Operators of rack servers need to replace a failed power supply without shutting the server down. Two modules share each server's load, and a technician in the hot aisle must be able to change either with one hand and no tools. We need that module: a slim hot-plug supply that turns mains into 12 V and blows its own cooling air from the server end to the rear. A small standby output must be live whenever mains is present, a light must show the state, and the cord must be secured against a chance pull.

We expect to sell 300,000 a year. Our firm has press, moulding and board-assembly shops, and regular suppliers of castings, turned parts, extrusions, springs, die-cut goods, cables, magnetics and electronic parts.

Left and right are seen from the server end, looking to the rear.

| Subject | Target or limit |
|---|---|
| Bay | case 68 × 40.4 mm (±0.4), 185 mm long |
| Server's socket | card edge 51.5 wide, 1.57 ±0.15 thick, 13 mm beyond the case; underside 4 mm up, left side 7.7 mm in |
| Bay's key | upper right front corner, 2.6 wide, 2.8 high, 27 long |
| Bay's latch window | left side, 34–39 mm up, 3 mm deep; rear edge 180.5 mm from case front |
| Output | 12 V ±5%, 800 W |
| Input | 100–240 V, IEC C13 cord, 10 A |
| Efficiency, full load | at least 90% |
| Air | inlet to 40 °C, rise at most 20 K |
| Hold-up, full load | at least 10 ms |
| Mass | at most 0.9 kg |
| Standing out behind the bay | at most 45 mm |
| Latch release | 5–20 N |
| Pull on the latched module | 100 N |
| Push of the cord's plug | 60 N |
| Transport shock | 30 g |
| Safety | IEC 62368-1, earthed case |
| Factory cost | at most US$45 |

# The design

Positions are in mm from the case's lower front left corner: x right, y to the rear, z up.

**1. What 800 W asks of a 40 mm high box**

At 90% efficiency the module draws 800 / 0.9 = 889 W and sheds 89 W. At 100 V that is 8.9 A, plus the standby load, so a 10 A inlet is nearly used up. Holding the air to a 20 K rise takes 89 / (1.13 × 1005 × 20) = 3.9 l/s. The mechanical cases are the 100 N pull, the 60 N plug push and 30 g; the 110 g transformer alone then weighs 32 N.

**2. Fitting fan and inlet into one rear face**

A 40 mm square fan is the largest this height allows; the one chosen is 28 deep. At the front it would stand across the card edge, so it goes to the rear.

- The inlet's body is 27.1 × 19.6. With its long side across, body, fan and two walls need 27.1 + 40 + 1.6 = 68.7 mm, more than the 68 available. On its side they need 61.2.
- Fan and two 0.8 sheets make 41.6 mm, more than 40.4. Floor and cover are therefore cut out around the fan, whose frame lies 0.2 inside both outer faces.
- The guard is punched in the panel: 33 hexagons, 5 across flats, with 0.8 webs. This saves a bought guard. The front grille has 16 windows of 13.4 × 6.3.

**3. Two L-shaped halves in thin steel**

The base is floor, right wall and rear panel; the cover is top, left wall and grille. A tub with both walls would put the upright cards and the latch's rivets in a trough. With the left side open, the board is reached from two sides and the latch is riveted to the cover beforehand.

The sheets have about 40,000 mm²: × 0.8 × 7.85e-6 = 0.25 kg. With 1.2 mm sheet the module would gain 0.13 kg and pass 0.9 kg. Aluminium would be lighter, but mass doesn't require it and the cost aim favours pre-galvanised steel.

Five countersunk screws close the case, flush because the bay's walls are close. Drawn collars give M2.5 a thread length of 1.6 mm, against 0.8 in plain sheet. A step in the cover, 3 wide, 3.2 deep and 28 long, passes the key.

**4. A latch for the hand that pulls**

A pivoted lever with a coil spring needs a pin and a spring more. One strip of 0.8 mm stainless spring steel does the work: a leaf riveted to the left wall, its top edge folded into a flat arm with the catch. The arm leaves above the inlet's flange (top at z 32.75), and the red cap's underside stays at 34.6, so the cord needn't be moved aside.

- The catch stands out 2.2 mm. At 4.2° it lies about 0.6 inside the wall's face, and the arm meets the end of its slot in the panel.
- The leaf flexes over 19 mm, 16.8 wide: I = 0.72 mm⁴. With the thumb about 70 mm from the middle of the flexing part, F = 190,000 × 0.72 × 0.073 / (19 × 70) = 7.5 N. By the cube of thickness, 0.6 strip gives 3 N and 1.2 strip 25 N, both outside the range.
- Across the two rivet holes 12.6 mm of width remains: 7.5 × 80 / 1.34 = 450 MPa, about 800 at the holes' edges; full-hard strip yields at about 965.
- Under a 100 N pull the worst rivet carries about 80 N, or 26 MPa. The pull acts outside the leaf and so turns the catch outward.

**5. A handle beside the exhaust**

The handle spans the guard; only its right leg covers a corner of two holes, under 1 mm² each. It leaves 24.5 mm behind the panel for fingers, 20.5 where the cord strap is wound. The strap ends 38.5 mm behind the case.

The bar is cored from both sides to a 2 mm web. At 100 N in the middle: 900 N·mm × 4.5 / 344 mm⁴ = 12 MPa; moist PA6-GF30 breaks at about 100. The left leg ends in a 24 mm high post with two screws, near the fan's screws; the right leg is screwed to an ear of the wall.

**6. The board, its tall parts and the 67 A**

The card edge is part of the FR4 main board, which saves a connector. In the copper layout, which isn't drawn here, return pads are to touch first and the presence finger last, and six layers of 2 oz copper are to carry the output without a busbar. An ORing switch keeps a dead module off the shared rail, and a small flyback supplies standby.

- Hold-up: 470 µF from 400 to 330 V gives 12 J, or 14 ms at 850 W. With 20% less capacitance and 7 V of ripple it's 10 ms, and ageing takes more: the capacitor must grow, or the 12 V stage run below 330 V. The capacitor is 30 × 40. Standing on the deck at 5.57 it would reach 45.6, so it lies down.
- Two control cards stand along the left wall and take 1,650 mm² off the main board.
- Three standoffs and three soldered spacers, two of them at mid-length, hold the board.

**7. Two ways out for the heat**

Five power devices lose 4 + 4 + 3.5 + 9 + 15 = 35.5 W. They stand in a row on a 76 mm long extruded sink with 0.024 m² of surface. Its finned roof reaches into the air coming over the transformer. The 12 V stage sheds its heat through a soft pad into the floor.

**8. Live metal close to earthed steel**

The sink is live, and its top lies 1.3 mm under the cover's label seat. Lead ends come within 2.1 mm of the floor. PC film of 0.4 mm lines floor, walls and top. The sink's upper fins are cut back to leave 3.4 mm to the cover's tab. Earth goes to its own M4 stud, and a lance stops the lug from turning. The fan's leads cross the mains side in a sleeve.

**Making, at 300,000 a year**

- Base, cover, latch: progressive dies. One thickness per piece, reliefs at flange ends, collars drawn in the same tool; the latch folds at 4 t.
- Cap, handle: injection moulding, 1° draft, parted in the middle plane, slides for slots and screw holes.
- Sink: extruded 6063, sawn, drilled, tapped; one section with open gaps.
- Liners, pads, label: steel-rule dies.
- Boards: reflow, then wave soldering.
- Bought: fan, C14 inlet, magnetics, capacitor, semiconductors, light, terminals, strap, sleeve, clips, fasteners.

**Assembly**

1. Clinch standoffs and earth stud into the base; screw on the handle; bolt down the earth lug.
2. Lay in liner and gap pad.
3. Screw the devices to the sink; solder sink, cards and large parts to the board; stake the capacitor.
4. Lower the board, slide it 14 mm to the rear, set it down, and screw it from below and above.
5. Snap in the inlet, push on its terminals, snap in the light, screw on the fan, clip the sleeve, plug in the leads of fan and light.
6. Rivet the latch to the cover; stick in the top liner.
7. Lower the cover 2 mm to the left, push it shut, drive five screws.
8. Push on the cap, stick on the label, wind on the strap.

**Check against the brief**

| Target | Verdict |
|---|---|
| Bay | met: 68 × 40.4, 185 to the rear panel; lip, hood and ear lie behind the bay |
| Card edge | met: 51.5 × 1.57, 13 out, underside 4 up, left side 7.7 in |
| Key | met: room 3 × 3.2 × 28 for 2.6 × 2.8 × 27 |
| Latch window | met: catch 2.2 out of 3, at z 36–36.8, rear edge at 180 of 180.5 |
| Output; input | to be tested |
| Efficiency | to be tested |
| Air | to be tested; about 8.9 l/s expected in the case |
| Hold-up | open; 14 ms nominal, 10 or less with a weak capacitor |
| Mass | to be weighed; estimate 0.81 kg |
| Standing out | met: 38.5 of 45 mm |
| Release force | to be tested; 7.5 N before preload |
| 100 N pull | to be tested; bar and rivets worked, panel under the post still to be |
| 60 N plug push | to be tested; the flange bears on the panel, whose bending must be worked out |
| 30 g | to be tested; board sag estimated at 0.6 mm |
| Safety | to be tested; guard and grille stop a 12 mm finger |
| Cost | not costed; steel strip, punched guard, one-piece latch and no busbar serve it; the parts list must be priced |
| One hand; cord; light; standby; load sharing | to be tested; cap, handle, strap, LED and flyback are drawn, the sharing circuit isn't |

The trade-off I accept:

- The fan's plastic frame forms part of the outer faces.

Also open before release, besides the hold-up and the tests above:
- A live sink relies on film and narrow gaps. Creepage round the film's edges must be worked out, and the film widened where it falls short.
- With the least air the bridge rectifier may reach about 128 °C at its junction; the usual limit is 150, so it must be measured.
- The gap pad is squeezed by only 0.3 mm, so flatness matters: sum the tolerances, and take a thicker pad if contact can be lost.
- The latch's barbed prong is strained about 0.6% when the cap goes on and may take a slight set. It should be 0.7 wide instead of 1, for 0.4%.

design.py (build123d, millimetres) builds the pieces and their assembly, and ends with product, the parts list, where each made piece names the folder of its shop programs. Its other words: bodies: what moves as one, the first standing still; joins: how the copies of a body hold; joints: a tree, each at 0 in the pose drawn; stops: copies that meet at the end of a range; cables: drawn only; order: each copy with the way it comes from, and how far; show: about six seconds of the product at work; part_of: the larger machine; in_place: wound, tied or threaded where it sits; limbs: a latch, tab or flap that bends as part of its piece; yearly: how many are made in a year; spec: the ratings, loads, sizes and flows of such a product; tools: tool points with their payload. Part 1 of 2:

FILE: design.py
"""800 W hot-plug server power supply: card edge at y = 0, fan, inlet, handle and latch at y = L."""
import math

from build123d import *


# Case: two L-shaped halves. The base is floor, right wall and input panel; the cover is top, left wall and grille.
W, L, H = 68, 185, 40.4
T, R = 0.8, 0.8  # sheet, inner bend radius
B = T + R  # what a bend takes of each face
EDGE_R, RELIEF = 0.4, 1  # least corner of a punch, width of a bend relief
KEY_X, KEY_L, KEY_DROP, KEY_GAP = 65, 28, 3.2, 2  # step that passes the bay's key
SEAM, LAP_Y = 0.2, 101  # the top lies beside the right wall up to LAP_Y, then on it
TAB_Y, TAB_WINDOW, TAB_Z = (56, 66), (60, 64.4), 35  # the cover's tab behind the right wall
GRILLE_Z, WINDOW, WINDOW_PITCH, WINDOWS_AT = 7, (13.4, 6.3), (14.7, 7.3), (33.5, 22.8)
FLANGE_Z, FLANGE_L, FLANGE_SLOT = (23.8, 36), 7.5, 4  # the grille's screw flange
SIDE_SCREW = (4.1, 28)
TOP_SCREW, TOP_TAB = (63.4, 146.6), 7.2
LIP_H, LIP_END, LIP_TAB = 4.3, 181, 8  # the floor's lip behind the left wall
LEFT_SCREWS, LEFT_SCREW_Z = (8.5, 163), 8.5
REAR_LIP_X, REAR_LIP_Z, REAR_SCREW = (13.8, 20.3), (37.7, 32.9), (17.6, 35.6)  # the cover's lip holds the panel's top
FAN_GAP_X, FAN_GAP_Y = 25.3, 150.2  # cut-out of the top for the fan
GUIDE_X, GUIDE_L, SLOPE = (27.5, 66), 5.2, 15  # air guide in front of the fan; it and the hood slope down
HOOD_X, HOOD_ROOT, HOOD_L = (0.4, 12), 9.6, 3.6  # hood over the latch arm
FLOOR_GAP_X, FLOOR_GAP_Y, FLOOR_END = (26, 64.3), 155.6, 182.5  # the fan reaches into the floor too
PANEL_FLANGE, PANEL_GAP, PEG, PEG_D, PEG_H = 9.5, 0.05, (181.2, 6.4), 2.2, 0.45  # the panel's flange is pegged into the right wall
GUARD_HOLE, GUARD_PITCH = 5, 5.8  # the fan guard's honeycomb
GUARD_ROWS = ((-2, 5), (-1.5, 5), (-2, 5), (-1.5, 4))  # first hole and count, from the middle row out; the handle's feet keep their lands
EAR_L, EAR_H = 11, 10  # the right wall's ear beside the handle
LABEL, LABEL_AT, LABEL_T, SEAT, SEAT_DEPTH = (50.4, 123), (34.2, 66.5), 0.1, (52, 125.6), 0.2
M3_HEAD, M25_HEAD, RIVET_HEAD, SINK_DEPTH = 5.4, 4.2, 3.2, 0.5  # flush heads and their countersinks
COLLAR = {3: 1, 2.5: 0.8}  # height of the drawn and tapped collars

# Latch: a leaf on the left wall, whose top edge is folded into a flat arm with the catch.
LEAF_T, LEAF_R = 0.8, 3.2  # full-hard strip, inner bend radius
LEAF_Y, LEAF_Z, FOLD_Y, ARM_Z, ARM_WIDE = (115, 166), 16, 150, 36, 12.5
RIVET_D, RIVETS = 2, ((119, 24), (131, 20), (131, 28.5))
CATCH_Y, CATCH_OUT, CATCH_PLAY = (172, 180), 2.2, 0.4
ARM_X, STEP_Y, TONGUE_X = (2.6, 10), (191, 201.8), (10.8, 15.4)  # the arm steps sideways to the cap's tongue
LATCH_ROOT, LATCH_SWING = 141, 4.2  # where the leaf bends, and degrees until the catch lies 0.6 inside the wall's face
CAP_AT, CAP_W, CAP_L, CAP_H, CAP_RIM = (13.1, 204), 9, 13.5, 3.6, (1.6, 2.8)
CAP_GRIP, BARB, BARB_L, CAP_PLAY, PRONG = 11.5, 0.6, 1.7, 0.05, 1  # a stiff blade takes the thumb, a barbed prong keeps the cap on

# Fan 40 x 40 x 28, holes 32 apart.
FAN_S, FAN_T, FAN_P, FAN_HOLE, FAN_FLANGE = 40, 28, 32, 3.5, 4
FAN_BORE, FAN_HUB, FAN_BARREL, FAN_STRUT, FAN_BLADES = 38, 20, 44.2, 4, 5
FAN_X, MID_Z, FAN_SCREW_HOLE = 45.7, H / 2, 4.3

# Handle and cord strap.
HANDLE_X, HANDLE_W, HANDLE_L, HANDLE_H = 46, 42.4, 33.5, 7
LEG, BAR, HANDLE_R, HANDLE_WALL, FOOT, MITRE = 6.4, 9, (5, 3), 1.6, 10, 0.8
DRAFT, EAR_SCREW_Y = 1, 7
POST_H, POST_L, POST_SCREWS = 24, 7.5, (-9, 9)  # the left leg's post leads a pull to the fan's screws
PILOT, PILOT_DEPTH = 2.2, 6  # holes for the handle's screws
STRAP_W, STRAP_ROLL, STRAP_T = 15, 4, 1

# Inlet IEC 60320 C14, on its side, and status light
INLET_AT, INLET_CUT, INLET_FLANGE, INLET_DEEP, INLET_TAB = (13, 17.5), (27.5, 20), (30.5, 22.5, 2.5), 17, 7
C14_RECESS, C14_DEPTH, C14_PINS = (24.25, 16.3), 18, ((-7, -2, 13), (7, -2, 13), (0, 2, 16))  # line, neutral, earth, seen from the cord
FLAG, FLAG_GAP, FLAG_WIRE = (7.4, 11, 3.6), 0.3, 2  # push-on terminals on the inlet's tabs
LED_AT, LED_HOLE = (22.9, 35.2), 4

# Earth: a stud in a dimple of the floor, and a lance that keeps its lug from turning
EARTH_AT, STUD_D, STUD_L, DIMPLE_D, DIMPLE_H = (19.4, 162), 4, 8, 9, 0.7
LUG_T, LUG_L, LUG_BARREL, LANCE, LANCE_OUT = 0.75, 10, 3.3, (3, 4.5), 8

BOARD_X, BOARD_Y, BOARD_Z, BOARD_T = (3, 65), (1, 155), 4, 1.57
TONGUE, TONGUE_L, TONGUE_CHAMFER, BEVEL = (7.7, 59.2), 13, 1.4, (20, 1.1)
DECK = BOARD_Z + BOARD_T
BOARD_SCREWS = ((8.5, 6), (55.5, 6), (61, 138.6))
SPACERS, SPACER_D = ((8.5, 78), (60, 78), (8.3, 133.6)), 5  # soldered under the board and screwed from below
STANDOFF_D, WASHERS = 4.2, {3: (3.2, 6, 0.4), 4: (4.3, 8, 0.5)}  # bore, outside, thickness
LINER_T, LINER_R, LINER_Y, LINER_LOW, LINER_HIGH = 0.4, 0.6, (0.5, 26, 155.2), (14, 33), 38.5  # insulating film
LINER_PLAY, LINER_STEPS, TOP_LINER, TOP_LINER_AT = 0.3, (68, 113, 140), (62, 108), (34, 86)
GAP_PAD_X, GAP_PAD_Y, GAP_PAD_T = (27, 39, 49.5, 62.5), (4, 12, 34.5), 3.5  # leads the output stage's heat into the floor

# The leads of fan and light cross the mains side in a sleeve, clipped along the upper left corner
SLEEVE_D, SLEEVE_BORE, LEAD_D, CLIP_T, CLIPS_Y = 4.8, 4, 1.3, 1, (62, 106)
LOOM_Y, LOOM_Z, LOOM_R, LOOM_TURN, LOOM_TAIL, LOOP_AT = (46, 124), 35.5, 15, 45, 16, (18.2, 37)

# Heat sink, control cards and the large parts on the board
SINK_X, SINK_Y, SINK_L, SINK_H, SINK_LIFT, SPINE = 53, 55.5, 76, 31, 1.5, 4.5
FIN_T, FIN_L, FIN_PITCH, FINS, TAP_FIN = 1, 8.5, 3, 11, 6  # one fin is left out where the taps come through
FIN_CUT, LONG_FINS = 3, 8  # the sink is live: its top fins are cut back from the cover's tab
ROOF_W, ROOF_T, ROOF_FINS, ROOF_DROP = 17, 1.6, 4, 9  # a finned roof, in the air that comes over the transformer
SINK_PIN, SINK_PINS, PIN_DEPTH = 2, (12.5, 58), 5
TAP_Z = TAP_FIN * FIN_PITCH + FIN_T / 2
PAD_T, PAD_RIM = 0.5, 2  # only the boost switch has a bare back; the others lie on the sink in grease
CARD_T, PIN_PITCH, PIN_HOLE = 1.2, 2, 0.8
CARD_ROWS, DECK_ROWS = (2.5, 4.5), (1.4, 3.4)  # a header's rows: up the card, and out from its face
CARDS = {  # face x, front y, length and height, the header's first pin along the card, its columns
    "secondary": (6.2, 9, (29, 31), 2.5, range(13)),
    "primary": (7.4, 95, (29, 26), 5, (0, *range(2, 9))),
}
PLUGS, PLUG_UP, PLUG_H = {"fan": (23.5, 4), "light": (14.5, 2)}, 28.2, 8  # place and pins, along the secondary card's top edge
RINGS = {"resonant choke": (20, 10, 8), "boost choke": (32, 19, 5), "filter choke": (21, 12, 3)}  # as wound: outside, width, hole
BULK_D, BULK_L, BULK_LIFT = 30, 40, 0.5
LEAD_END, LEAD_PLAY = -BOARD_T - 1.1, 0.3
PARTS = {  # places on the board, and leads as x, y, diameter
    "transformer": ([(47, 37.5)], [(x + k * 3.2, -13.5, 2) for x in (-10.8, 0, 10.8) for k in (-1, 0, 1)] + [(-7, 13.5, 1.2), (7, 13.5, 1.2)]),
    "standby transformer": ([(20, 42)], [(x, 10, 0.7) for x in (-6.5, -1.5, 3.5, 6.5)] + [(-5, -10, 0.7), (5, -10, 0.7)]),
    "resonant choke": ([(39.3, 65)], [(0, -6, 1.2), (0, 6, 1.2)]),
    "boost choke": ([(23.5, 114.5)], [(5.5, 7.5, 1.2), (5.5, -7.5, 1.2)]),
    "filter choke": ([(26.4, 144), (48.5, 144)], [(x, y, 1.2) for y in (-7.5, 7.5) for x in (-3.5, 3.5)]),
    "output choke": ([(56.5, 16)], [(x, y, 3) for y in (3.8, -3.8) for x in (-2, 2)]),
    "bulk capacitor": ([(18.5, 74.2)], [(5, 21.6, 1), (-5, 21.6, 1)]),
    "bridge switch": ([(SINK_X, 61), (SINK_X, 72.2)], [(-2.9, 2.54, 0.8), (-6.5, 0, 0.8), (-2.9, -2.54, 0.8)]),
    "boost diode": ([(SINK_X, 83.4)], [(-2.9, 2.54, 0.8), (-2.9, -2.54, 0.8)]),
    "boost switch": ([(SINK_X - PAD_T, 98.7)], [(-2.5, y, 1.2) for y in (5.45, 0, -5.45)]),
    "rectifier": ([(SINK_X, 120)], [(-2.7, y, 1.2) for y in (7.62, 2.54, -2.54, -7.62)]),
    "sink pin": ([(SINK_X + SPINE / 2, SINK_Y + y) for y in SINK_PINS], [(0, 0, SINK_PIN)]),
}
PACKAGES = {  # width, height, thickness, thickness at the screw, hole below the top
    "bridge switch": (10.2, 15.9, 4.7, 2.7, 3.3),
    "boost diode": (10.2, 15.9, 4.7, 2.7, 3.3),
    "boost switch": (15.9, 21, 5, 5, 6.2),
    "rectifier": (22, 18.6, 3.5, 3.5, 3.8),
}
MAINS_PADS, MAINS_HOLE = ((6, 151.8), (13.5, 151.8)), 1.6  # live, neutral

UP = (Align.CENTER, Align.CENTER, Align.MIN)
DOWN = (Align.CENTER, Align.CENTER, Align.MAX)
LEAF_B = LEAF_T + LEAF_R
ARM_STOP = ARM_X[1] + (L - LATCH_ROOT) * math.tan(math.radians(LATCH_SWING))
POST_X = HANDLE_X - (HANDLE_W - LEG) / 2
HANDLE_SCREWS = [(POST_X, MID_Z + z) for z in POST_SCREWS]
TAPS = [y - SINK_Y for name in PACKAGES for _, y in PARTS[name][0]]
FAN_SCREWS = [(FAN_X + i * FAN_P / 2, MID_Z + k * FAN_P / 2) for i in (-1, 1) for k in (-1, 1)]
GUARD = [(FAN_X + (first + i) * GUARD_PITCH, MID_Z + k * GUARD_PITCH * math.sin(math.radians(60)))
         for row, (first, count) in enumerate(GUARD_ROWS) for k in {-row, row} for i in range(count)]
LANCE_ROOT = (EARTH_AT[0] - LANCE_OUT, EARTH_AT[1] + (LUG_BARREL + T) / 2 + 0.1)
LOOM_X = 2 * T + LINER_T + CLIP_T + SLEEVE_D / 2
TAB_ROOTS = [(INLET_AT[0] + y, L - INLET_DEEP, INLET_AT[1] + x) for x, y, _ in C14_PINS]


def outline(*corners):
    """A face from its corners, each (u, v) or (u, v, radius)."""
    with BuildSketch() as face:
        Polygon(*[corner[:2] for corner in corners], align=None)
        for u, v, radius in (corner for corner in corners if len(corner) == 3):
            fillet(face.vertices().sort_by_distance((u, v, 0))[0], radius)
    return face.sketch


def mirrored(corners):
    return [(-u, *rest) for u, *rest in reversed(corners)]


def bend(start, end, toward, angle=90, t=T, r=R):
    """The radius of a bend: it begins on the side `toward` and turns right-handed about the line from start to end."""
    along = Vector(end) - Vector(start)
    with BuildPart() as radius:
        with BuildSketch(Plane(start, toward, Vector(toward).cross(along))):
            with Locations((r, 0)):
                Rectangle(t, along.length, align=Align.MIN)
        revolve(axis=Axis(start, along), revolution_arc=angle)
    return radius.part


def countersink(head):
    """What a countersink takes out of the sheet, below z = 0."""
    with BuildPart() as sink:
        Cone(head / 2 - SINK_DEPTH, head / 2, SINK_DEPTH, align=DOWN)
        Cylinder(head / 2 - SINK_DEPTH, T, align=DOWN)
    return sink.part


def on_panel(at, out=0):
    """A place (x, z) on the input panel, looking out of the case."""
    return Location((at[0], L + out, at[1]), (-90, 0, 0))


def make_base():
    ear, tab = (MID_Z - EAR_H / 2, MID_Z + EAR_H / 2), (TOP_SCREW[1] - TOP_TAB / 2, TOP_SCREW[1] + TOP_TAB / 2)
    tab_z, flange_x, e = H - T - B, W - T - PANEL_GAP - B, EDGE_R
    with BuildSketch() as cell:  # of the fan guard
        RegularPolygon(GUARD_HOLE / 2, 6, major_radius=False, rotation=30)
        fillet(cell.vertices(), e)
    with BuildPart() as base:
        with BuildSketch():  # floor
            add(outline((T + B, 0), (W - B, 0), (W - B, FLOOR_END), (FLOOR_GAP_X[1], FLOOR_END, e), (FLOOR_GAP_X[1], FLOOR_GAP_Y, 1),
                        (FLOOR_GAP_X[0], FLOOR_GAP_Y, 2.5), (FLOOR_GAP_X[0], L - B), (T + B, L - B)))
            with Locations(*BOARD_SCREWS):
                Circle(STANDOFF_D / 2, mode=Mode.SUBTRACT)
            with Locations(LANCE_ROOT):
                Rectangle(*LANCE, align=(Align.CENTER, Align.MIN), mode=Mode.SUBTRACT)
        extrude(amount=T)
        with Locations((*LANCE_ROOT, T / 2)):  # lance
            Box(LANCE[0], T, LANCE[1], align=UP)
        for z, mode in ((T, Mode.ADD), (0, Mode.SUBTRACT)):  # the dimple takes the earth stud's head
            with Locations((*EARTH_AT, z)):
                Cone(DIMPLE_D / 2 + DIMPLE_H, DIMPLE_D / 2, DIMPLE_H, align=UP, mode=mode)
        with Locations(EARTH_AT):
            Cylinder(STUD_D / 2, T + DIMPLE_H, align=UP, mode=Mode.SUBTRACT)
        with Locations(*[Location(at, (180, 0, 0)) for at in SPACERS]):
            add(countersink(M25_HEAD), mode=Mode.SUBTRACT)
        add(bend((T + B, 0, B), (T + B, LIP_END, B), (0, 0, -1)))
        with BuildSketch(Plane.YZ.offset(T)):  # lip with two screw tabs; the front one backs the grille's corner
            top, half = LEFT_SCREW_Z + LIP_TAB / 2, LIP_TAB / 2
            spans = ((T + SEAM, LEFT_SCREWS[0] + half), (LEFT_SCREWS[1] - half, LEFT_SCREWS[1] + half))
            tabs = [c for y0, y1 in spans for c in ((y0, LIP_H, e), (y0, top, 2), (y1, top, 2), (y1, LIP_H, e))]
            add(outline((0, B), (0, LIP_H, e), *tabs, (LIP_END, LIP_H, 1), (LIP_END, B)))
        extrude(amount=T)
        add(bend((W - B, FLOOR_END, B), (W - B, 0, B), (0, 0, -1)))
        with BuildSketch(Plane.YZ.offset(W - T)):  # right wall with the handle's ear
            low, step = H - KEY_DROP - T, KEY_L + KEY_GAP / 2
            add(outline((0, B), (L, B, e), (L, ear[0], 1), (L + EAR_L, ear[0], 3), (L + EAR_L, ear[1], 3), (L, ear[1], 1), (L, H, 1),
                        (tab[1] + RELIEF, H, 1), (tab[1] + RELIEF, tab_z - T, e), (tab[1], tab_z - T, e), (tab[1], tab_z), (tab[0], tab_z),
                        (tab[0], tab_z - T, e), (tab[0] - RELIEF, tab_z - T, e), (tab[0] - RELIEF, H - T, e), (LAP_Y - SEAM, H - T), (LAP_Y - SEAM, H, e),
                        (step, H, 1), (step, low, e), (0, low, 1)))
            with Locations(PEG):
                Circle(PEG_D / 2 + 0.1, mode=Mode.SUBTRACT)
        extrude(amount=T)
        add(bend((W - B, tab[1], tab_z), (W - B, tab[0], tab_z), (1, 0, 0)))
        with BuildSketch(Plane.XY.offset(H - 2 * T)):  # tab for the top screw
            tip = TOP_SCREW[0] - TOP_TAB / 2
            add(outline((W - B, tab[0]), (W - B, tab[1]), (tip, tab[1], 2), (tip, tab[0], 2)))
        extrude(amount=T)
        add(bend((T + B, L - B, B), (FLOOR_GAP_X[0], L - B, B), (0, 0, -1)))
        with BuildSketch(Plane.XZ.offset(-L)):  # input panel
            sill, x = ARM_Z - CATCH_PLAY, FLOOR_GAP_X[0] + RELIEF
            add(outline((T + SEAM, B, e), (x, B, e), (x, T / 2, e), (flange_x, T / 2, 1), (flange_x, H), (FAN_GAP_X + SEAM, H, e), (FAN_GAP_X + SEAM, H - B - SEAM, e),
                        (ARM_STOP, H - B - SEAM, 1), (ARM_STOP, sill), (T + SEAM, sill, 1)))
            with Locations(INLET_AT):
                RectangleRounded(INLET_CUT[1], INLET_CUT[0], 2, mode=Mode.SUBTRACT)
            with Locations(LED_AT):
                Circle(LED_HOLE / 2, mode=Mode.SUBTRACT)
            with Locations(*FAN_SCREWS):
                Circle(FAN_SCREW_HOLE / 2, mode=Mode.SUBTRACT)
            with Locations(*GUARD):
                add(cell.sketch, mode=Mode.SUBTRACT)
        extrude(amount=T)
        add(bend((flange_x, L - B, 2 * B), (flange_x, L - B, H), (1, 0, 0)))
        with BuildSketch(Plane.YZ.offset(flange_x + R)):  # the panel's flange
            add(outline((L - B, 2 * B), (L - B, H), (L - PANEL_FLANGE, H, 1), (L - PANEL_FLANGE, 2 * B, 1)))
        extrude(amount=T)
        with Locations(Plane.YZ.offset(flange_x + R)), Locations(PEG):
            Cylinder(PEG_D / 2, T + PEG_H, align=UP)
            Cylinder(PEG_D / 2, PEG_H, align=UP, mode=Mode.SUBTRACT)
        with Locations(*[Plane.YZ.offset(T) * Pos(y, LEFT_SCREW_Z) for y in LEFT_SCREWS], Plane.XZ.offset(-L) * Pos(*REAR_SCREW)):
            Cylinder((2.5 + T) / 2, T + COLLAR[2.5], align=UP)
            Cylinder(2.5 / 2, T + COLLAR[2.5], align=UP, mode=Mode.SUBTRACT)
        with Locations((*TOP_SCREW, H - T)):
            Cylinder((3 + T) / 2, T + COLLAR[3], align=DOWN)
            Cylinder(3 / 2, T + COLLAR[3], align=DOWN, mode=Mode.SUBTRACT)
        with Locations(Plane.YZ.offset(W)), Locations(SIDE_SCREW, (L + EAR_SCREW_Y, MID_Z)):
            add(countersink(M25_HEAD), mode=Mode.SUBTRACT)
        with Locations(Plane.XZ.offset(T - L)), Locations(*HANDLE_SCREWS):
            add(countersink(M25_HEAD), mode=Mode.SUBTRACT)
    return base.part

def make_cover():
    key_x, tab_x, edge, z, e = KEY_X - B, W - T - B, W - T - SEAM, H - B, EDGE_R
    with BuildPart() as cover:
        with BuildSketch(Plane.XY.offset(H - T)):  # top
            notch = KEY_L + KEY_GAP
            add(outline((B, B), (key_x, B), (key_x, KEY_L), (key_x - T, KEY_L, e), (key_x - T, notch, e), (edge, notch, 1),
                        (edge, TAB_Y[0] - RELIEF, e), (tab_x - e, TAB_Y[0] - RELIEF, e), (tab_x - e, TAB_Y[0], e), (tab_x, TAB_Y[0]), (tab_x, TAB_Y[1]),
                        (tab_x - e, TAB_Y[1], e), (tab_x - e, TAB_Y[1] + RELIEF, e), (edge, TAB_Y[1] + RELIEF, e), (edge, LAP_Y), (W, LAP_Y, e),
                        (W, FAN_GAP_Y, e), (GUIDE_X[0], FAN_GAP_Y), (GUIDE_X[0], FAN_GAP_Y - e, e), (FAN_GAP_X, FAN_GAP_Y - e, e), (FAN_GAP_X, L - R),
                        (REAR_LIP_X[0], L - R), (REAR_LIP_X[0], L - R - e, e), (HOOD_ROOT, L - R - e, e), (HOOD_ROOT, L), (B, L)))
        extrude(amount=T)
        with BuildSketch(Plane.XY.offset(H - T - SEAT_DEPTH)):  # the label's seat
            with Locations(LABEL_AT):
                RectangleRounded(*SEAT, 2.5)
        extrude(amount=SEAT_DEPTH, taper=-45)
        with BuildSketch(Plane.XY.offset(H - SEAT_DEPTH)):
            with Locations(LABEL_AT):
                RectangleRounded(*SEAT, 2.5)
        extrude(amount=SEAT_DEPTH, taper=-45, mode=Mode.SUBTRACT)
        add(bend((B, B, z), (B, L, z), (-1, 0, 0)))
        with BuildSketch(Plane.YZ):  # left wall with the slot for the catch
            add(outline((0, B, 1), (L, B, 1), (L, z), (0, z, e)))
            with Locations((sum(CATCH_Y) / 2, ARM_Z + LEAF_T / 2)):
                RectangleRounded(CATCH_Y[1] - CATCH_Y[0] + 2 * CATCH_PLAY, LEAF_T + 2 * CATCH_PLAY, 0.4, mode=Mode.SUBTRACT)
        extrude(amount=T)
        add(bend((key_x, B, z), (key_x, KEY_L, z), (0, 0, 1)))  # keying step
        with BuildSketch(Plane.YZ.offset(KEY_X - T)):
            add(outline((B, z), (B, H - KEY_DROP + R), (KEY_L, H - KEY_DROP + R), (KEY_L, z)))
        extrude(amount=T)
        add(bend((KEY_X + R, B, H - KEY_DROP + R), (KEY_X + R, KEY_L, H - KEY_DROP + R), (0, 0, -1)))
        with BuildSketch(Plane.XY.offset(H - KEY_DROP - T)):
            add(outline((KEY_X + R, e, e), (W, e, e), (W, KEY_L, 1), (KEY_X + R, KEY_L)))
        extrude(amount=T)
        for y0, y1 in ((TAB_Y[0], TAB_WINDOW[0]), (TAB_WINDOW[1], TAB_Y[1])):  # tab behind the right wall
            add(bend((tab_x, y0, z), (tab_x, y1, z), (0, 0, 1)))
        with BuildSketch(Plane.YZ.offset(W - 2 * T)):
            add(outline((TAB_Y[0], z), (TAB_Y[0], TAB_Z, 1), (TAB_Y[1], TAB_Z, 1), (TAB_Y[1], z)))
        extrude(amount=T)
        add(bend((B, B, z), (key_x, B, z), (0, 0, 1)))
        with BuildSketch(Plane.XZ.offset(-T)):  # grille
            notch = FLANGE_Z[0] - 1.5 * RELIEF
            add(outline((T + SEAM, GRILLE_Z, 1.5), (edge, GRILLE_Z, 1.5), (edge, notch, e), (tab_x - e, notch, e), (tab_x - e, FLANGE_Z[0], e), (tab_x, FLANGE_Z[0]),
                        (tab_x, FLANGE_Z[1]), (KEY_X - T, FLANGE_Z[1], e), (KEY_X - T, z, e), (T + SEAM, z, e)))
            with Locations(WINDOWS_AT), GridLocations(*WINDOW_PITCH, 4, 4):
                RectangleRounded(*WINDOW, 0.6, mode=Mode.SUBTRACT)
        extrude(amount=T)
        for z0, z1 in ((FLANGE_Z[0], SIDE_SCREW[1] - FLANGE_SLOT / 2), (SIDE_SCREW[1] + FLANGE_SLOT / 2, FLANGE_Z[1])):
            add(bend((tab_x, B, z0), (tab_x, B, z1), (0, -1, 0)))
        with BuildSketch(Plane.YZ.offset(W - 2 * T)):  # the grille's screw flange
            add(outline((B, FLANGE_Z[0]), (FLANGE_L, FLANGE_Z[0], 1.5), (FLANGE_L, FLANGE_Z[1], 1.5), (B, FLANGE_Z[1])))
        extrude(amount=T)
        add(bend((FAN_GAP_X, L - R, z), (REAR_LIP_X[0], L - R, z), (0, 0, 1)))
        with BuildSketch(Plane.XZ.offset(-L - T)):  # rear lip, short over the light
            (left, step), (short, low) = REAR_LIP_X, REAR_LIP_Z
            add(outline((left, z), (left, low, 1), (step, low, 1), (step, short, 1), (FAN_GAP_X, short, e), (FAN_GAP_X, z)))
        extrude(amount=T)
        guide = outline((GUIDE_X[0], 0), (GUIDE_X[1], 0), (GUIDE_X[1], GUIDE_L, 1.5), (GUIDE_X[0], GUIDE_L, 1.5))
        hood = outline((B, 0), (HOOD_ROOT, 0), (HOOD_ROOT, RELIEF, e), (HOOD_X[1], RELIEF, e), (HOOD_X[1], HOOD_L, 1), (HOOD_X[0], HOOD_L, 1), (HOOD_X[0], RELIEF, e), (B, RELIEF, e))
        for face, x0, x1, y in ((guide, *GUIDE_X, FAN_GAP_Y), (hood, B, HOOD_ROOT, L)):
            add(bend((x1, y, z), (x0, y, z), (0, 0, 1), SLOPE))
            with BuildSketch(Plane(Location((0, y, z), (-SLOPE, 0, 0))).offset(R)):
                add(face)
            extrude(amount=T)
        with Locations(Plane.YZ.offset(W - T)), Locations(SIDE_SCREW):
            Cylinder((2.5 + T) / 2, T + COLLAR[2.5], align=DOWN)
            Cylinder(2.5 / 2, T + COLLAR[2.5], align=DOWN, mode=Mode.SUBTRACT)
        with Locations((*TOP_SCREW, H)):
            add(countersink(M3_HEAD), mode=Mode.SUBTRACT)
        with Locations(*[Location((0, y, LEFT_SCREW_Z), (0, -90, 0)) for y in LEFT_SCREWS], on_panel(REAR_SCREW, T)):
            add(countersink(M25_HEAD), mode=Mode.SUBTRACT)
        with Locations(*[Location((0, *at), (0, -90, 0)) for at in RIVETS]):
            add(countersink(RIVET_HEAD), mode=Mode.SUBTRACT)
    return cover.part


def make_latch():
    x, z, barb_y = T + LEAF_B, ARM_Z - LEAF_R, CAP_AT[1] + CAP_GRIP + CAP_PLAY
    tip, butt, slit = barb_y + BARB_L, barb_y - 2 * CAP_PLAY, (TONGUE_X[1] - 2 * PRONG, TONGUE_X[1] - PRONG)
    with BuildPart() as latch:
        with BuildSketch(Plane.YZ.offset(T)):  # leaf
            add(outline((LEAF_Y[0], LEAF_Z, 2), (FOLD_Y, LEAF_Z, 5), (LEAF_Y[1], z - 6, 2), (LEAF_Y[1], z), (LEAF_Y[0], z, 2)))
            with Locations(*RIVETS):
                Circle(RIVET_D / 2 + 0.05, mode=Mode.SUBTRACT)
        extrude(amount=LEAF_T)
        add(bend((x, FOLD_Y, z), (x, LEAF_Y[1], z), (-1, 0, 0), t=LEAF_T, r=LEAF_R))
        with BuildSketch(Plane.XY.offset(ARM_Z)):  # arm: barbed tongue, and the catch with its ramp
            add(outline((x, FOLD_Y), (ARM_WIDE, FOLD_Y, 2), (ARM_WIDE, CATCH_Y[0] + 2, 5), (ARM_X[1], L - 1, 2), (ARM_X[1], STEP_Y[0], 1),
                        (TONGUE_X[1], STEP_Y[0], 1.5), (TONGUE_X[1], barb_y), (TONGUE_X[1] + BARB, barb_y), (TONGUE_X[1] + BARB, barb_y + 0.5),
                        (TONGUE_X[1] - 0.1, tip, 0.4), (slit[1], tip, 0.4), (slit[1], CAP_AT[1], 0.45), (slit[0], CAP_AT[1], 0.45), (slit[0], butt, 0.4),
                        (TONGUE_X[0], butt, 0.8), (TONGUE_X[0], STEP_Y[1], 0.5), (ARM_X[0], STEP_Y[1], 1.5), (ARM_X[0], CATCH_Y[1], 0.5), (-CATCH_OUT, CATCH_Y[1], 0.3),
                        (-CATCH_OUT, CATCH_Y[1] - 1.5, 1), (T, CATCH_Y[0] + 0.5), (x, CATCH_Y[0] - 3, 2)))
        extrude(amount=LEAF_T)
    return latch.part


def cap_slot():
    """The T-slot that the latch's tongue slides into, until its blade meets the end."""
    with BuildPart() as slot:
        with BuildSketch(Plane.XZ):
            Rectangle(TONGUE_X[1] - TONGUE_X[0] + 2 * CAP_PLAY, LEAF_T + 2 * CAP_PLAY)
            Rectangle(2.6, CAP_H, align=(Align.CENTER, Align.MAX))
        extrude(amount=-CAP_GRIP)
    return slot.part


def cap_pocket():
    """The room that the barb springs out into, open underneath and behind."""
    with BuildPart() as pocket:
        with Locations((TONGUE_X[1] - CAP_AT[0] - PRONG / 2, CAP_GRIP, LEAF_T / 2 + CAP_PLAY)):
            Box(PRONG + 3 * BARB, CAP_L - CAP_GRIP, CAP_H, align=(Align.CENTER, Align.MIN, Align.MAX))
    return pocket.part


def make_cap():
    half = CAP_W / 2
    with BuildPart() as cap:
        with BuildSketch():
            add(outline((-half, 0, 0.5), (half, 0, 2.5), (half, CAP_L, 2.5), (-half, CAP_L, 0.5)))
        extrude(amount=CAP_H / 2, both=True, taper=DRAFT)
        with BuildSketch():  # the face that the thumb presses
            with Locations((CAP_RIM[0] / 2 - half, CAP_L / 2)):
                RectangleRounded(CAP_RIM[0], CAP_L, 0.5)
        extrude(amount=CAP_RIM[1], taper=DRAFT)
        with BuildSketch(Plane.XY.offset(CAP_H / 2)):  # arrow
            with Locations((0, CAP_L / 2)):
                RegularPolygon(3, 3)
        extrude(amount=-0.3, mode=Mode.SUBTRACT)
        add(cap_slot(), mode=Mode.SUBTRACT)
        add(cap_pocket(), mode=Mode.SUBTRACT)
    return cap.part


def handle_cores():
    """Two screw holes and the pocket between them in the post, and a screw hole through the right leg."""
    with BuildPart() as left:
        with BuildSketch(Plane.XZ):
            with Locations(*[(POST_X - HANDLE_X, z) for z in POST_SCREWS]):
                Circle(PILOT / 2)
        extrude(amount=-PILOT_DEPTH)
        with BuildSketch(Plane.XZ):
            with Locations((POST_X - HANDLE_X, 0)):
                RectangleRounded(LEG - 2 * HANDLE_WALL, 2 * POST_SCREWS[1] - LEG, 1)
        extrude(amount=-PILOT_DEPTH, taper=DRAFT)
    with BuildPart() as right:
        with BuildSketch(Plane.YZ.offset(HANDLE_W / 2)):
            with Locations((EAR_SCREW_Y, 0)):
                Circle(PILOT / 2)
        extrude(amount=-LEG)
    return left.part, right.part


def make_handle():
    out, inn, reach, w = HANDLE_W / 2, HANDLE_W / 2 - LEG, HANDLE_L - BAR, HANDLE_WALL
    with BuildPart() as handle:
        with BuildSketch():
            add(outline((out, 0), (out, HANDLE_L, HANDLE_R[0]), (-out, HANDLE_L, HANDLE_R[0]), (-out, 0),
                        (-inn, 0), (-inn, reach, HANDLE_R[1]), (inn, reach, HANDLE_R[1]), (inn, 0)))
        extrude(amount=HANDLE_H / 2, both=True, taper=DRAFT)
        chamfer([e for k in (0, -1) for e in handle.edges().group_by(Axis.Z)[k] if e.center().Y > 1], 0.4)
        for side in (Plane.XY, Plane.XY.rotated((0, 180, 0))):  # cored from both sides, with a rib across each corner
            with BuildSketch(side.offset(HANDLE_H / 2)):
                leg = [(inn + w, FOOT, 1), (out - w, FOOT, 1), (out - w, reach + LEG - w - MITRE, 0.7), (inn + w, reach + w - MITRE, 1)]
                bar = [(inn + w - MITRE, reach + w, 1), (out - w - 1, reach + LEG - w - 1 + MITRE, 1), (out - w - 1, HANDLE_L - w, 1.5)]
                add([outline(*leg), outline(*mirrored(leg)), outline(*bar, *mirrored(bar))])
            extrude(amount=1 - HANDLE_H / 2, taper=DRAFT, mode=Mode.SUBTRACT)
        fillet([e for floor in handle.faces().filter_by(Plane.XY) if abs(floor.center().Z) < w for e in floor.edges()], 0.5)
        with BuildSketch():  # post, with a flat seat on the panel
            add(outline((-out, -1), (-inn, -1), (-inn, POST_L, 1), (-out, POST_L, 1)))
        extrude(amount=POST_H / 2, both=True, taper=DRAFT)
        split(bisect_by=Plane.ZX)
        add(handle_cores(), mode=Mode.SUBTRACT)
    return handle.part


def make_strap():
    with BuildPart() as strap:
        with BuildSketch(Plane.YZ):
            RectangleRounded(BAR + 2 * STRAP_ROLL, HANDLE_H + 2 * STRAP_ROLL, STRAP_ROLL + 2)
            with Locations((STRAP_T / 2, -STRAP_T / 2)):  # the last turn
                RectangleRounded(BAR + 2 * STRAP_ROLL + STRAP_T, HANDLE_H + 2 * STRAP_ROLL, STRAP_ROLL + 2)
        extrude(amount=STRAP_W / 2, both=True)
        chamfer([e for k in (0, -1) for e in strap.faces().sort_by(Axis.X)[k].edges()], STRAP_T)
        Box(STRAP_W, BAR, HANDLE_H, mode=Mode.SUBTRACT)
    return strap.part


def make_label():
    with BuildPart() as label:
        with BuildSketch():
            RectangleRounded(*LABEL, 2)
        extrude(amount=LABEL_T)
    return label.part


def gap_pad_face(grown=0):
    """Under the rectifier's MOSFETs, with a stem under the shunts and the ORing switch."""
    (x0, x1, x2, x3), (y0, y1, y2), g, r = GAP_PAD_X, GAP_PAD_Y, grown, 1.5
    return outline((x1 - g, y0 - g, r), (x2 + g, y0 - g, r), (x2 + g, y1 - g, r), (x3 + g, y1 - g, r),
                   (x3 + g, y2 + g, r), (x0 - g, y2 + g, r), (x0 - g, y1 - g, r), (x1 - g, y1 - g, r))


def make_gap_pad():
    with BuildPart() as pad:
        extrude(gap_pad_face(), amount=GAP_PAD_T)
    return pad.part


def make_liner():
    b, (front, start, end), high = LINER_T + LINER_R, LINER_Y, LINER_HIGH
    left, right, z, hole = 2 * T + b, W - T - b, T + b, STANDOFF_D + 2 * LINER_PLAY
    with BuildPart() as liner:
        with BuildSketch(Plane.XY.offset(T)):
            add(outline((left, front, 1), (right, front, 1), (right, end), (left, end)))
            with Locations(BOARD_SCREWS[2]):  # the standoffs pass a hole and two notches
                Circle(hole / 2, mode=Mode.SUBTRACT)
            with Locations(*[(x, front) for x, _ in BOARD_SCREWS[:2]]):
                RectangleRounded(hole, 2 * (BOARD_SCREWS[0][1] - front) + hole, 2, mode=Mode.SUBTRACT)
            with Locations(*SPACERS):
                Circle(SPACER_D / 2 + LINER_PLAY, mode=Mode.SUBTRACT)
            add(gap_pad_face(LINER_PLAY), mode=Mode.SUBTRACT)
        extrude(amount=LINER_T)
        add(bend((left, start, z), (left, end, z), (0, 0, -1), t=LINER_T, r=LINER_R))
        add(bend((right, end, z), (right, start, z), (0, 0, -1), t=LINER_T, r=LINER_R))
        with BuildSketch(Plane.YZ.offset(2 * T)):  # low beside the latch
            add(outline((start, z), (end, z), (end, LINER_LOW[0], 2), (LINER_STEPS[1], LINER_LOW[0], 2), (LINER_STEPS[1], high, 2), (start, high, 2)))
        with BuildSketch(Plane.YZ.offset(W - T - LINER_T)):  # low under the two tabs
            add(outline((start, z), (end, z), (end, LINER_LOW[1], 2), (LINER_STEPS[2], LINER_LOW[1], 2), (LINER_STEPS[2], high, 2),
                        (LINER_STEPS[0], high, 2), (LINER_STEPS[0], LINER_LOW[1], 2), (start, LINER_LOW[1], 2)))
        extrude(amount=LINER_T)
    return liner.part


def make_top_liner():
    with BuildPart() as liner:
        with BuildSketch():
            RectangleRounded(*TOP_LINER, 2)
        extrude(amount=-LINER_T)
    return liner.part


def header_pins(card):
    """Where a card's header meets the main board, and where it meets the card."""
    face, front, _, first, columns = CARDS[card]
    along = [first + k * PIN_PITCH for k in columns]
    return [(face + out, front + u) for u in along for out in DECK_ROWS], [(u, up) for u in along for up in CARD_ROWS]


def plug_pins(name):
    along, pins = PLUGS[name]
    return [(along + (k - (pins - 1) / 2) * PIN_PITCH, PLUG_UP) for k in range(pins)]


def make_main_board():
    (x0, x1), (y0, y1), (a, b), tip, c = BOARD_X, BOARD_Y, TONGUE, -TONGUE_L, TONGUE_CHAMFER
    holes = [(x + u, y + v, d + LEAD_PLAY) for places, leads in PARTS.values() for x, y in places for u, v, d in leads]
    holes += [(*at, PIN_HOLE) for card in CARDS for at in header_pins(card)[0]] + [(*at, 3.2) for at in BOARD_SCREWS] + [(*at, MAINS_HOLE) for at in MAINS_PADS]
    with BuildPart() as board:
        with BuildSketch():
            add(outline((x0, y0), (a, y0, 1), (a, tip + c), (a + c, tip), (b - c, tip), (b, tip + c), (b, y0, 1), (x1, y0), (x1, y1), (x0, y1)))
            for d in {hole[2] for hole in holes}:
                with Locations(*[hole[:2] for hole in holes if hole[2] == d]):
                    Circle(d / 2, mode=Mode.SUBTRACT)
        extrude(amount=BOARD_T)
        with BuildSketch(Plane.YZ):
            rise = BEVEL[1] * math.tan(math.radians(BEVEL[0]))
            add(outline((tip, 0), (tip + BEVEL[1], 0), (tip, rise)))
            add(outline((tip, BOARD_T), (tip, BOARD_T - rise), (tip + BEVEL[1], BOARD_T)))
        extrude(amount=W, mode=Mode.SUBTRACT)
    return board.part


def make_card(card, holes=()):
    with BuildPart() as board:
        with BuildSketch():
            Rectangle(*CARDS[card][2], align=Align.MIN)
            with Locations(*header_pins(card)[1], *holes):
                Circle(PIN_HOLE / 2, mode=Mode.SUBTRACT)
        extrude(amount=CARD_T)
    return board.part


def make_secondary_card():
    return make_card("secondary", plug_pins("fan") + plug_pins("light"))


def make_primary_card():
    return make_card("primary")


def make_header(card):
    """Right-angle pin header, 2 mm pitch; the origin is at the foot of the card's face."""
    _, _, _, first, columns = CARDS[card]
    with BuildPart() as header:
        with Locations((0, first - PIN_PITCH / 2, 0)):
            Box(sum(DECK_ROWS), (max(columns) + 1) * PIN_PITCH, 1.5, align=Align.MIN)
        for out, up in zip(DECK_ROWS, CARD_ROWS):
            with Locations(*[(out, first + k * PIN_PITCH, up) for k in columns]):
                with Locations((0, 0, 0.25)):
                    Box(0.5, 0.5, up + 0.25 - LEAD_END, align=DOWN)
                Box(out + CARD_T + 0.8, 0.5, 0.5, align=(Align.MAX, Align.CENTER, Align.CENTER))
    return header.part


def make_heat_sink():
    """Extruded along y; the power devices lie against x = 0."""
    with BuildPart() as sink:
        with BuildSketch(Plane.XZ) as section:
            Rectangle(SPINE, SINK_H, align=Align.MIN)
            for k in set(range(FINS)) - {TAP_FIN}:
                with Locations((SPINE, k * FIN_PITCH)):
                    Rectangle(FIN_L if k < LONG_FINS else FIN_L - FIN_CUT, FIN_T, align=Align.MIN)
            with Locations((0, SINK_H)):
                Rectangle(ROOF_W, ROOF_T, align=Align.MAX)
            with Locations(*[(k * FIN_PITCH - ROOF_W, SINK_H) for k in range(ROOF_FINS)]):
                Rectangle(FIN_T, ROOF_DROP, align=(Align.MIN, Align.MAX))
            fillet(section.vertices(), 0.4)
        extrude(amount=-SINK_L)
        with Locations(Plane.YZ), Locations(*[(y, TAP_Z) for y in TAPS]):
            Cylinder(3 / 2, SPINE, align=UP, mode=Mode.SUBTRACT)
        with Locations(*[(SPINE / 2, y, 0) for y in SINK_PINS]):
            Cylinder(SINK_PIN / 2, PIN_DEPTH + 1, align=UP, mode=Mode.SUBTRACT)
    return sink.part


def make_pad():
    """The origin is at the screw."""
    width, height, _, _, below = PACKAGES["boost switch"]
    with BuildPart() as pad:
        with BuildSketch():
            with Locations((0, below - height / 2)):
                RectangleRounded(width + 2 * PAD_RIM, height + 2 * PAD_RIM, 1)
            Circle(3.2 / 2, mode=Mode.SUBTRACT)
        extrude(amount=PAD_T)
    return pad.part


# Bought parts on the board stand on z = 0, with their leads through it.
def leads(name, top):
    with BuildPart() as pins:
        for x, y, d in PARTS[name][1]:
            with Locations((x, y, top)):
                Cylinder(d / 2, top - LEAD_END, align=DOWN)
    return pins.part


def make_package(name):
    width, height, thick, at_screw, below = PACKAGES[name]
    hole = SINK_LIFT + TAP_Z
    foot = hole + below - height
    with BuildPart() as package:
        with BuildSketch(Plane.YZ):
            with Locations((0, foot + height / 2)):
                Rectangle(width, height)
            with Locations((0, hole)):
                Circle(3.2 / 2, mode=Mode.SUBTRACT)
        extrude(amount=-at_screw)
        with Locations((0, 0, foot)):
            Box(thick, width, height - 2 * below, align=(Align.MAX, Align.CENTER, Align.MIN))
        add(leads(name, foot + 1))
        for x, y, d in PARTS[name][1]:
            if -x > thick:  # a lead that is cranked forward for creepage
                with Locations((x, y, foot + 0.6)):
                    Box(-x - 1, d + 0.1, d + 0.1, align=(Align.MIN, Align.CENTER, Align.CENTER))
    return package.part

def make_transformer():
    with BuildPart() as transformer:
        Box(33, 30, 2, align=UP)  # bobbin
        with BuildSketch(Plane.XY.offset(2)):  # PQ core
            add(outline((-17.5, -13), (-12, -13), (-4, -6), (4, -6), (12, -13), (17.5, -13), (17.5, 13), (12, 13), (4, 6), (-4, 6), (-12, 13), (-17.5, 13)))
        extrude(amount=26)
        with Locations((0, 0, 15)):
            Cylinder(14.5, 17)  # windings
        add(leads("transformer", 1))
    return transformer.part


def make_standby_transformer():
    with BuildPart() as transformer:
        Box(16, 23, 3, align=UP)
        with Locations((0, 0, 11)):
            Box(16.5, 16, 8)
            Box(12, 11, 16)
        add(leads("standby transformer", 1))
    return transformer.part


def make_ring_choke(name):
    """A wound ring core, upright on a base."""
    outside, width, hole = RINGS[name]
    axis, depth = 0.5 + outside / 2, (outside - hole) / 2
    with BuildPart() as choke:
        with BuildSketch(Plane.XY.offset(axis)):
            with Locations((0, (hole + depth) / 2)):
                RectangleRounded(width, depth, 0.3 * depth)
        revolve(axis=Axis((0, 0, axis), (1, 0, 0)))
        Box(width, 19, 2, align=UP)
        add(leads(name, 1))
    return choke.part


def make_output_choke():
    with BuildPart() as choke:
        Cylinder(6, 2, align=UP)
        Cylinder(3.3, 25, align=UP)  # ferrite rod
        with Locations(*[(0, 0, 4 + 3.1 * k) for k in range(7)]):  # two wires of 3, side by side
            Torus(4.5, 1.5)
        add(leads("output choke", 1))
    return choke.part


def make_bulk_capacitor():
    axis = BULK_LIFT + BULK_D / 2
    with BuildPart() as capacitor:
        with Locations((0, 0, axis)):
            Cylinder(BULK_D / 2, BULK_L, rotation=(90, 0, 0))
        fillet(capacitor.edges().filter_by(GeomType.CIRCLE), 1)
        add(leads("bulk capacitor", axis))
        with Locations(*[(x, y + 0.6, axis) for x, y, _ in PARTS["bulk capacitor"][1]]):
            Box(1.2, 4, 1.2, align=(Align.CENTER, Align.MAX, Align.CENTER))
    return capacitor.part


def make_staking():
    with BuildPart() as bed:
        Box(14, BULK_L - 10, 2, align=UP)
        with Locations((0, 0, BULK_LIFT + BULK_D / 2)):
            Cylinder(BULK_D / 2, BULK_L, rotation=(90, 0, 0), mode=Mode.SUBTRACT)
    return bed.part


def make_sink_pin():
    with BuildPart() as pin:
        add(leads("sink pin", 0))
        Cylinder(SINK_PIN / 2 + 0.04, SINK_LIFT + PIN_DEPTH, align=UP)  # knurl
        Cylinder(1.75, SINK_LIFT, align=UP)
    return pin.part


def make_connector(name):
    """In the secondary card's coordinates."""
    along, pins = PLUGS[name]
    with BuildPart() as connector:
        with Locations((along, PLUG_UP, CARD_T)):
            Box((pins + 1) * PIN_PITCH, 4.5, PLUG_H, align=UP)
        with Locations(*[(*at, CARD_T) for at in plug_pins(name)]):
            Cylinder(0.25, CARD_T + 1, align=DOWN)
    return connector.part


def loom_line():
    with BuildLine() as line:
        run = Line((LOOM_X, LOOM_Y[0]), (LOOM_X, LOOM_Y[1]))
        turn = JernArc(run @ 1, run % 1, LOOM_R, -LOOM_TURN)
        PolarLine(turn @ 1, LOOM_TAIL, 90 - LOOM_TURN)
    return line.wire()


def make_sleeve():
    with BuildPart() as sleeve:
        with BuildSketch(Plane.XZ.offset(-LOOM_Y[0])), Locations((LOOM_X, 0)):
            Circle(SLEEVE_D / 2)
            Circle(SLEEVE_BORE / 2, mode=Mode.SUBTRACT)
        sweep(path=loom_line())
    return sleeve.part


def make_clip():
    """Its foot sticks to the left; the sleeve snaps in from above."""
    with BuildPart() as clip:
        with BuildSketch(Plane.XZ):
            Circle(SLEEVE_D / 2 + 0.8)
            with Locations((-SLEEVE_D / 2, LINER_HIGH - LOOM_Z)):
                Rectangle(CLIP_T, 8, align=Align.MAX)
            Circle(SLEEVE_D / 2, mode=Mode.SUBTRACT)
            Rectangle(SLEEVE_D - 1.2, SLEEVE_D, align=(Align.CENTER, Align.MIN), mode=Mode.SUBTRACT)
        extrude(amount=4, both=True)
    return clip.part


def make_fan_frame():
    """The outlet face lies on z = 0."""
    post = (FAN_S - FAN_P) / 2
    with BuildPart() as frame:
        with BuildSketch(Plane.XY, Plane.XY.offset(FAN_T - FAN_FLANGE)):
            RectangleRounded(FAN_S, FAN_S, post)
        extrude(amount=FAN_FLANGE)
        with BuildSketch():
            Circle(FAN_BARREL / 2)
            Rectangle(FAN_S, FAN_S, mode=Mode.INTERSECT)
            with GridLocations(FAN_P, FAN_P, 2, 2):
                Circle(post - 0.4)
        extrude(amount=FAN_T)
        with Locations((0, 0, FAN_FLANGE)):  # the barrel flares into the outlet flange
            Cone(FAN_BARREL / 2 + 2, FAN_BARREL / 2 - 0.2, FAN_FLANGE, align=UP)
        with BuildSketch():
            Rectangle(FAN_S, FAN_S)
        extrude(amount=FAN_T, mode=Mode.INTERSECT)
        Cylinder(FAN_BORE / 2, FAN_T, align=UP, mode=Mode.SUBTRACT)
        with BuildSketch():  # motor base on four struts
            Circle(FAN_HUB / 2)
            with PolarLocations((FAN_BORE + FAN_HUB) / 4, 4, 45):
                Rectangle((FAN_BORE - FAN_HUB) / 2 + 1, 1.6)
        extrude(amount=FAN_STRUT)
        Cylinder(3, FAN_T - 8, align=UP)  # bearing tube
        with GridLocations(FAN_P, FAN_P, 2, 2):
            Cylinder(FAN_HOLE / 2, FAN_T, align=UP, mode=Mode.SUBTRACT)
    return frame.part


def make_fan_rotor():
    low, high, tip = FAN_STRUT + 0.5, FAN_T - 1, FAN_BORE / 2 - 0.6
    with BuildPart() as blade:
        for radius, lean, chord in ((FAN_HUB / 2 - 2.5, 62, 17), (tip + 1, 42, 24)):
            with BuildSketch(Plane((radius, 0, (low + high) / 2), (0, math.cos(math.radians(lean)), math.sin(math.radians(lean))), (1, 0, 0))):
                Rectangle(chord, 1)
        loft()
        Cylinder(tip, high, align=UP, mode=Mode.INTERSECT)
    with BuildPart() as rotor:
        with Locations((0, 0, low)):
            Cylinder(FAN_HUB / 2, high - low, align=UP)
        fillet(rotor.edges().group_by(Axis.Z)[-1], 2)
        with PolarLocations(0, FAN_BLADES):
            add(blade.part)
        Cylinder(3.1, FAN_T - 7.9, align=UP, mode=Mode.SUBTRACT)
    return rotor.part


def make_inlet():
    """The flange seats on z = 0; the cord comes from +z."""
    (w, h), floor = C14_RECESS, INLET_FLANGE[2] - C14_DEPTH
    with BuildPart() as inlet:
        with BuildSketch():
            RectangleRounded(*INLET_FLANGE[:2], 2)
        extrude(amount=INLET_FLANGE[2])
        with BuildSketch():
            RectangleRounded(INLET_CUT[0] - 0.4, INLET_CUT[1] - 0.4, 2.3)
        extrude(amount=-INLET_DEEP)
        with BuildSketch(Plane.XY.offset(floor)):
            add(outline((-w / 2, -h / 2), (w / 2, -h / 2), (w / 2, h / 2 - 5), (w / 2 - 5, h / 2), (5 - w / 2, h / 2), (-w / 2, h / 2 - 5)))
        extrude(amount=C14_DEPTH, mode=Mode.SUBTRACT)
        for x, y, length in C14_PINS:
            with Locations((x, y, floor)):
                Box(2, 4, length, align=UP)
            with Locations((x, y, -INLET_DEEP)):
                Box(0.8, 4.8, INLET_TAB, align=DOWN)
        with BuildSketch(Plane.XZ):  # snaps behind the panel
            for k in (-1, 1):
                add(outline((k * (INLET_CUT[0] / 2 - 0.5), -T - 0.05), (k * (INLET_CUT[0] / 2 + 0.6), -T - 0.05), (k * (INLET_CUT[0] / 2 - 0.5), -T - 7)))
        extrude(amount=4, both=True)
    return inlet.part


def make_light():
    """A 3 mm LED in its snap-in holder; the bezel seats on z = 0."""
    with BuildPart() as light:
        Cylinder(LED_HOLE / 2 + 0.4, 0.6, align=UP)
        Sphere(1.5)
        Cylinder(LED_HOLE / 2 - 0.05, 7, align=DOWN)
        with Locations((0, 0, -T - 0.05)):
            Cone(LED_HOLE / 2 - 0.1, LED_HOLE / 2 + 0.35, 2, align=DOWN)
        with Locations((-1.27, 0, -7), (1.27, 0, -7)):
            Box(0.5, 0.5, 3, align=DOWN)
    return light.part


def make_terminal():
    """Flag receptacle in its housing; the origin is at the root of the tab, and the lead leaves sideways."""
    with BuildPart() as terminal:
        with Locations((0, -FLAG_GAP, 0)):
            Box(*FLAG, align=(Align.CENTER, Align.MAX, Align.CENTER))
            Box(4.8, INLET_TAB, 0.8 - 0.05, align=(Align.CENTER, Align.MAX, Align.CENTER), mode=Mode.SUBTRACT)  # its rolled edges grip the tab
    return terminal.part


def make_lug():
    with BuildPart() as lug:
        with BuildSketch():
            Circle(7.2 / 2)
            Rectangle(7, 2.8, align=(Align.MIN, Align.CENTER))
            Circle(WASHERS[STUD_D][0] / 2, mode=Mode.SUBTRACT)
        extrude(amount=LUG_T)
        with BuildSketch(Plane.YZ.offset(LUG_L)):
            with Locations((0, LUG_BARREL / 2)):
                Circle(LUG_BARREL / 2)
                Circle(0.9, mode=Mode.SUBTRACT)
        extrude(amount=-4.8)
    return lug.part


def make_washer(d, teeth=0):
    """A lock washer, pressed flat."""
    bore, outside, thick = WASHERS[d]
    with BuildPart() as washer:
        with BuildSketch():
            Circle(outside / 2)
            Circle(bore / 2, mode=Mode.SUBTRACT)
            if teeth:
                with PolarLocations(bore / 2, teeth):
                    Rectangle(1.8, 0.7, mode=Mode.SUBTRACT)
        extrude(amount=thick)
    return washer.part


def make_stud():
    with BuildPart() as stud:
        Cylinder(5.8 / 2, 0.6, align=DOWN)
        Cylinder(STUD_D / 2 + 0.045, T, align=UP)  # ribs that bite into the sheet
        Cylinder(STUD_D / 2, STUD_L, align=UP)
    return stud.part


def make_nut():
    """ISO 4032 M4."""
    with BuildPart() as nut:
        with BuildSketch():
            RegularPolygon(7 / 2, 6, major_radius=False)
            Circle(STUD_D / 2, mode=Mode.SUBTRACT)
        extrude(amount=3.2)
    return nut.part


def make_spacer():
    with BuildPart() as spacer:
        Cylinder(SPACER_D / 2, BOARD_Z - T, align=UP)
        Cylinder(2.5 / 2, BOARD_Z - T, align=UP, mode=Mode.SUBTRACT)
    return spacer.part


def make_standoff():
    with BuildPart() as standoff:
        Cylinder(STANDOFF_D / 2, BOARD_Z, align=UP)
        Cylinder(STANDOFF_D / 2 + 0.045, T, align=UP)
        Cylinder(3 / 2, BOARD_Z, align=UP, mode=Mode.SUBTRACT)
    return standoff.part


def cross_recess(size, depth):
    with BuildPart() as recess:
        with BuildSketch():
            Rectangle(size, size / 4)
            Rectangle(size / 4, size)
        extrude(amount=-depth)
        Cone(size / 6, size / 2, depth, align=DOWN, mode=Mode.INTERSECT)
    return recess.part


def make_flush_screw(d, head, length):
    """Countersunk screw with an undercut head for thin sheet."""
    with BuildPart() as screw:
        Cone(head / 2 - SINK_DEPTH, head / 2, SINK_DEPTH, align=DOWN)
        Cylinder(d / 2, length, align=DOWN)
        add(cross_recess(d, 1.2), mode=Mode.SUBTRACT)
    return screw.part


def make_pan_screw(d, head, height, length):
    with BuildPart() as screw:
        Cylinder(head / 2, height, align=UP)
        fillet(screw.edges().sort_by(Axis.Z)[-1], height / 2)
        Cylinder(d / 2, length, align=DOWN)
        with Locations((0, 0, height)):
            add(cross_recess(d, 1.6), mode=Mode.SUBTRACT)
    return screw.part


def make_rivet():
    with BuildPart() as rivet:
        Cone(RIVET_HEAD / 2 - SINK_DEPTH, RIVET_HEAD / 2, SINK_DEPTH, align=DOWN)
        Cylinder(RIVET_D / 2, T + LEAF_T, align=DOWN)
        with Locations((0, 0, -T - LEAF_T)):
            Cylinder(0.75 * RIVET_D, RIVET_D / 2, align=DOWN)
    return rivet.part


def on_board(name):
    return [Location((x, y, DECK)) for x, y in PARTS[name][0]]


def device_seats(*names):
    return [Location((x - PACKAGES[name][3], y, DECK + SINK_LIFT + TAP_Z), (0, -90, 0)) for name in names for x, y in PARTS[name][0]]


def card_place(card):
    face, front = CARDS[card][:2]
    return Plane.YZ.offset(face - CARD_T).location * Location((front, DECK))


if __name__ == "__main__":
    fan_place = Location((FAN_X, L - T, MID_Z), (90, 0, 0))
    standoff, rivet, sink_pin = make_standoff(), make_rivet(), make_sink_pin()
    side_screw, handle_screw = make_flush_screw(2.5, M25_HEAD, 3), make_flush_screw(2.6, M25_HEAD, 6)
    board_screw, device_screw, fan_screw = make_pan_screw(3, 5.6, 2.4, 5), make_pan_screw(3, 5.6, 2.4, 8), make_pan_screw(4, 6.5, 1.4, 10)
    washer, on_washer, board_seats = make_washer(3), Location((0, 0, WASHERS[3][2])), [Location((*at, DECK)) for at in BOARD_SCREWS]
    earth_seat, on_earth_washer = Location((*EARTH_AT, T + DIMPLE_H), (0, 0, 180)), Location((0, 0, WASHERS[STUD_D][2]))
    on_lug = earth_seat * on_earth_washer * Location((0, 0, LUG_T))
    bridge_switch, filter_choke, spacer, terminal, clip = make_package("bridge switch"), make_ring_choke("filter choke"), make_spacer(), make_terminal(), make_clip()
    assembly = Compound(children=[
        Location() * make_base(),  # Base-1
        Location() * make_cover(),  # Cover-1
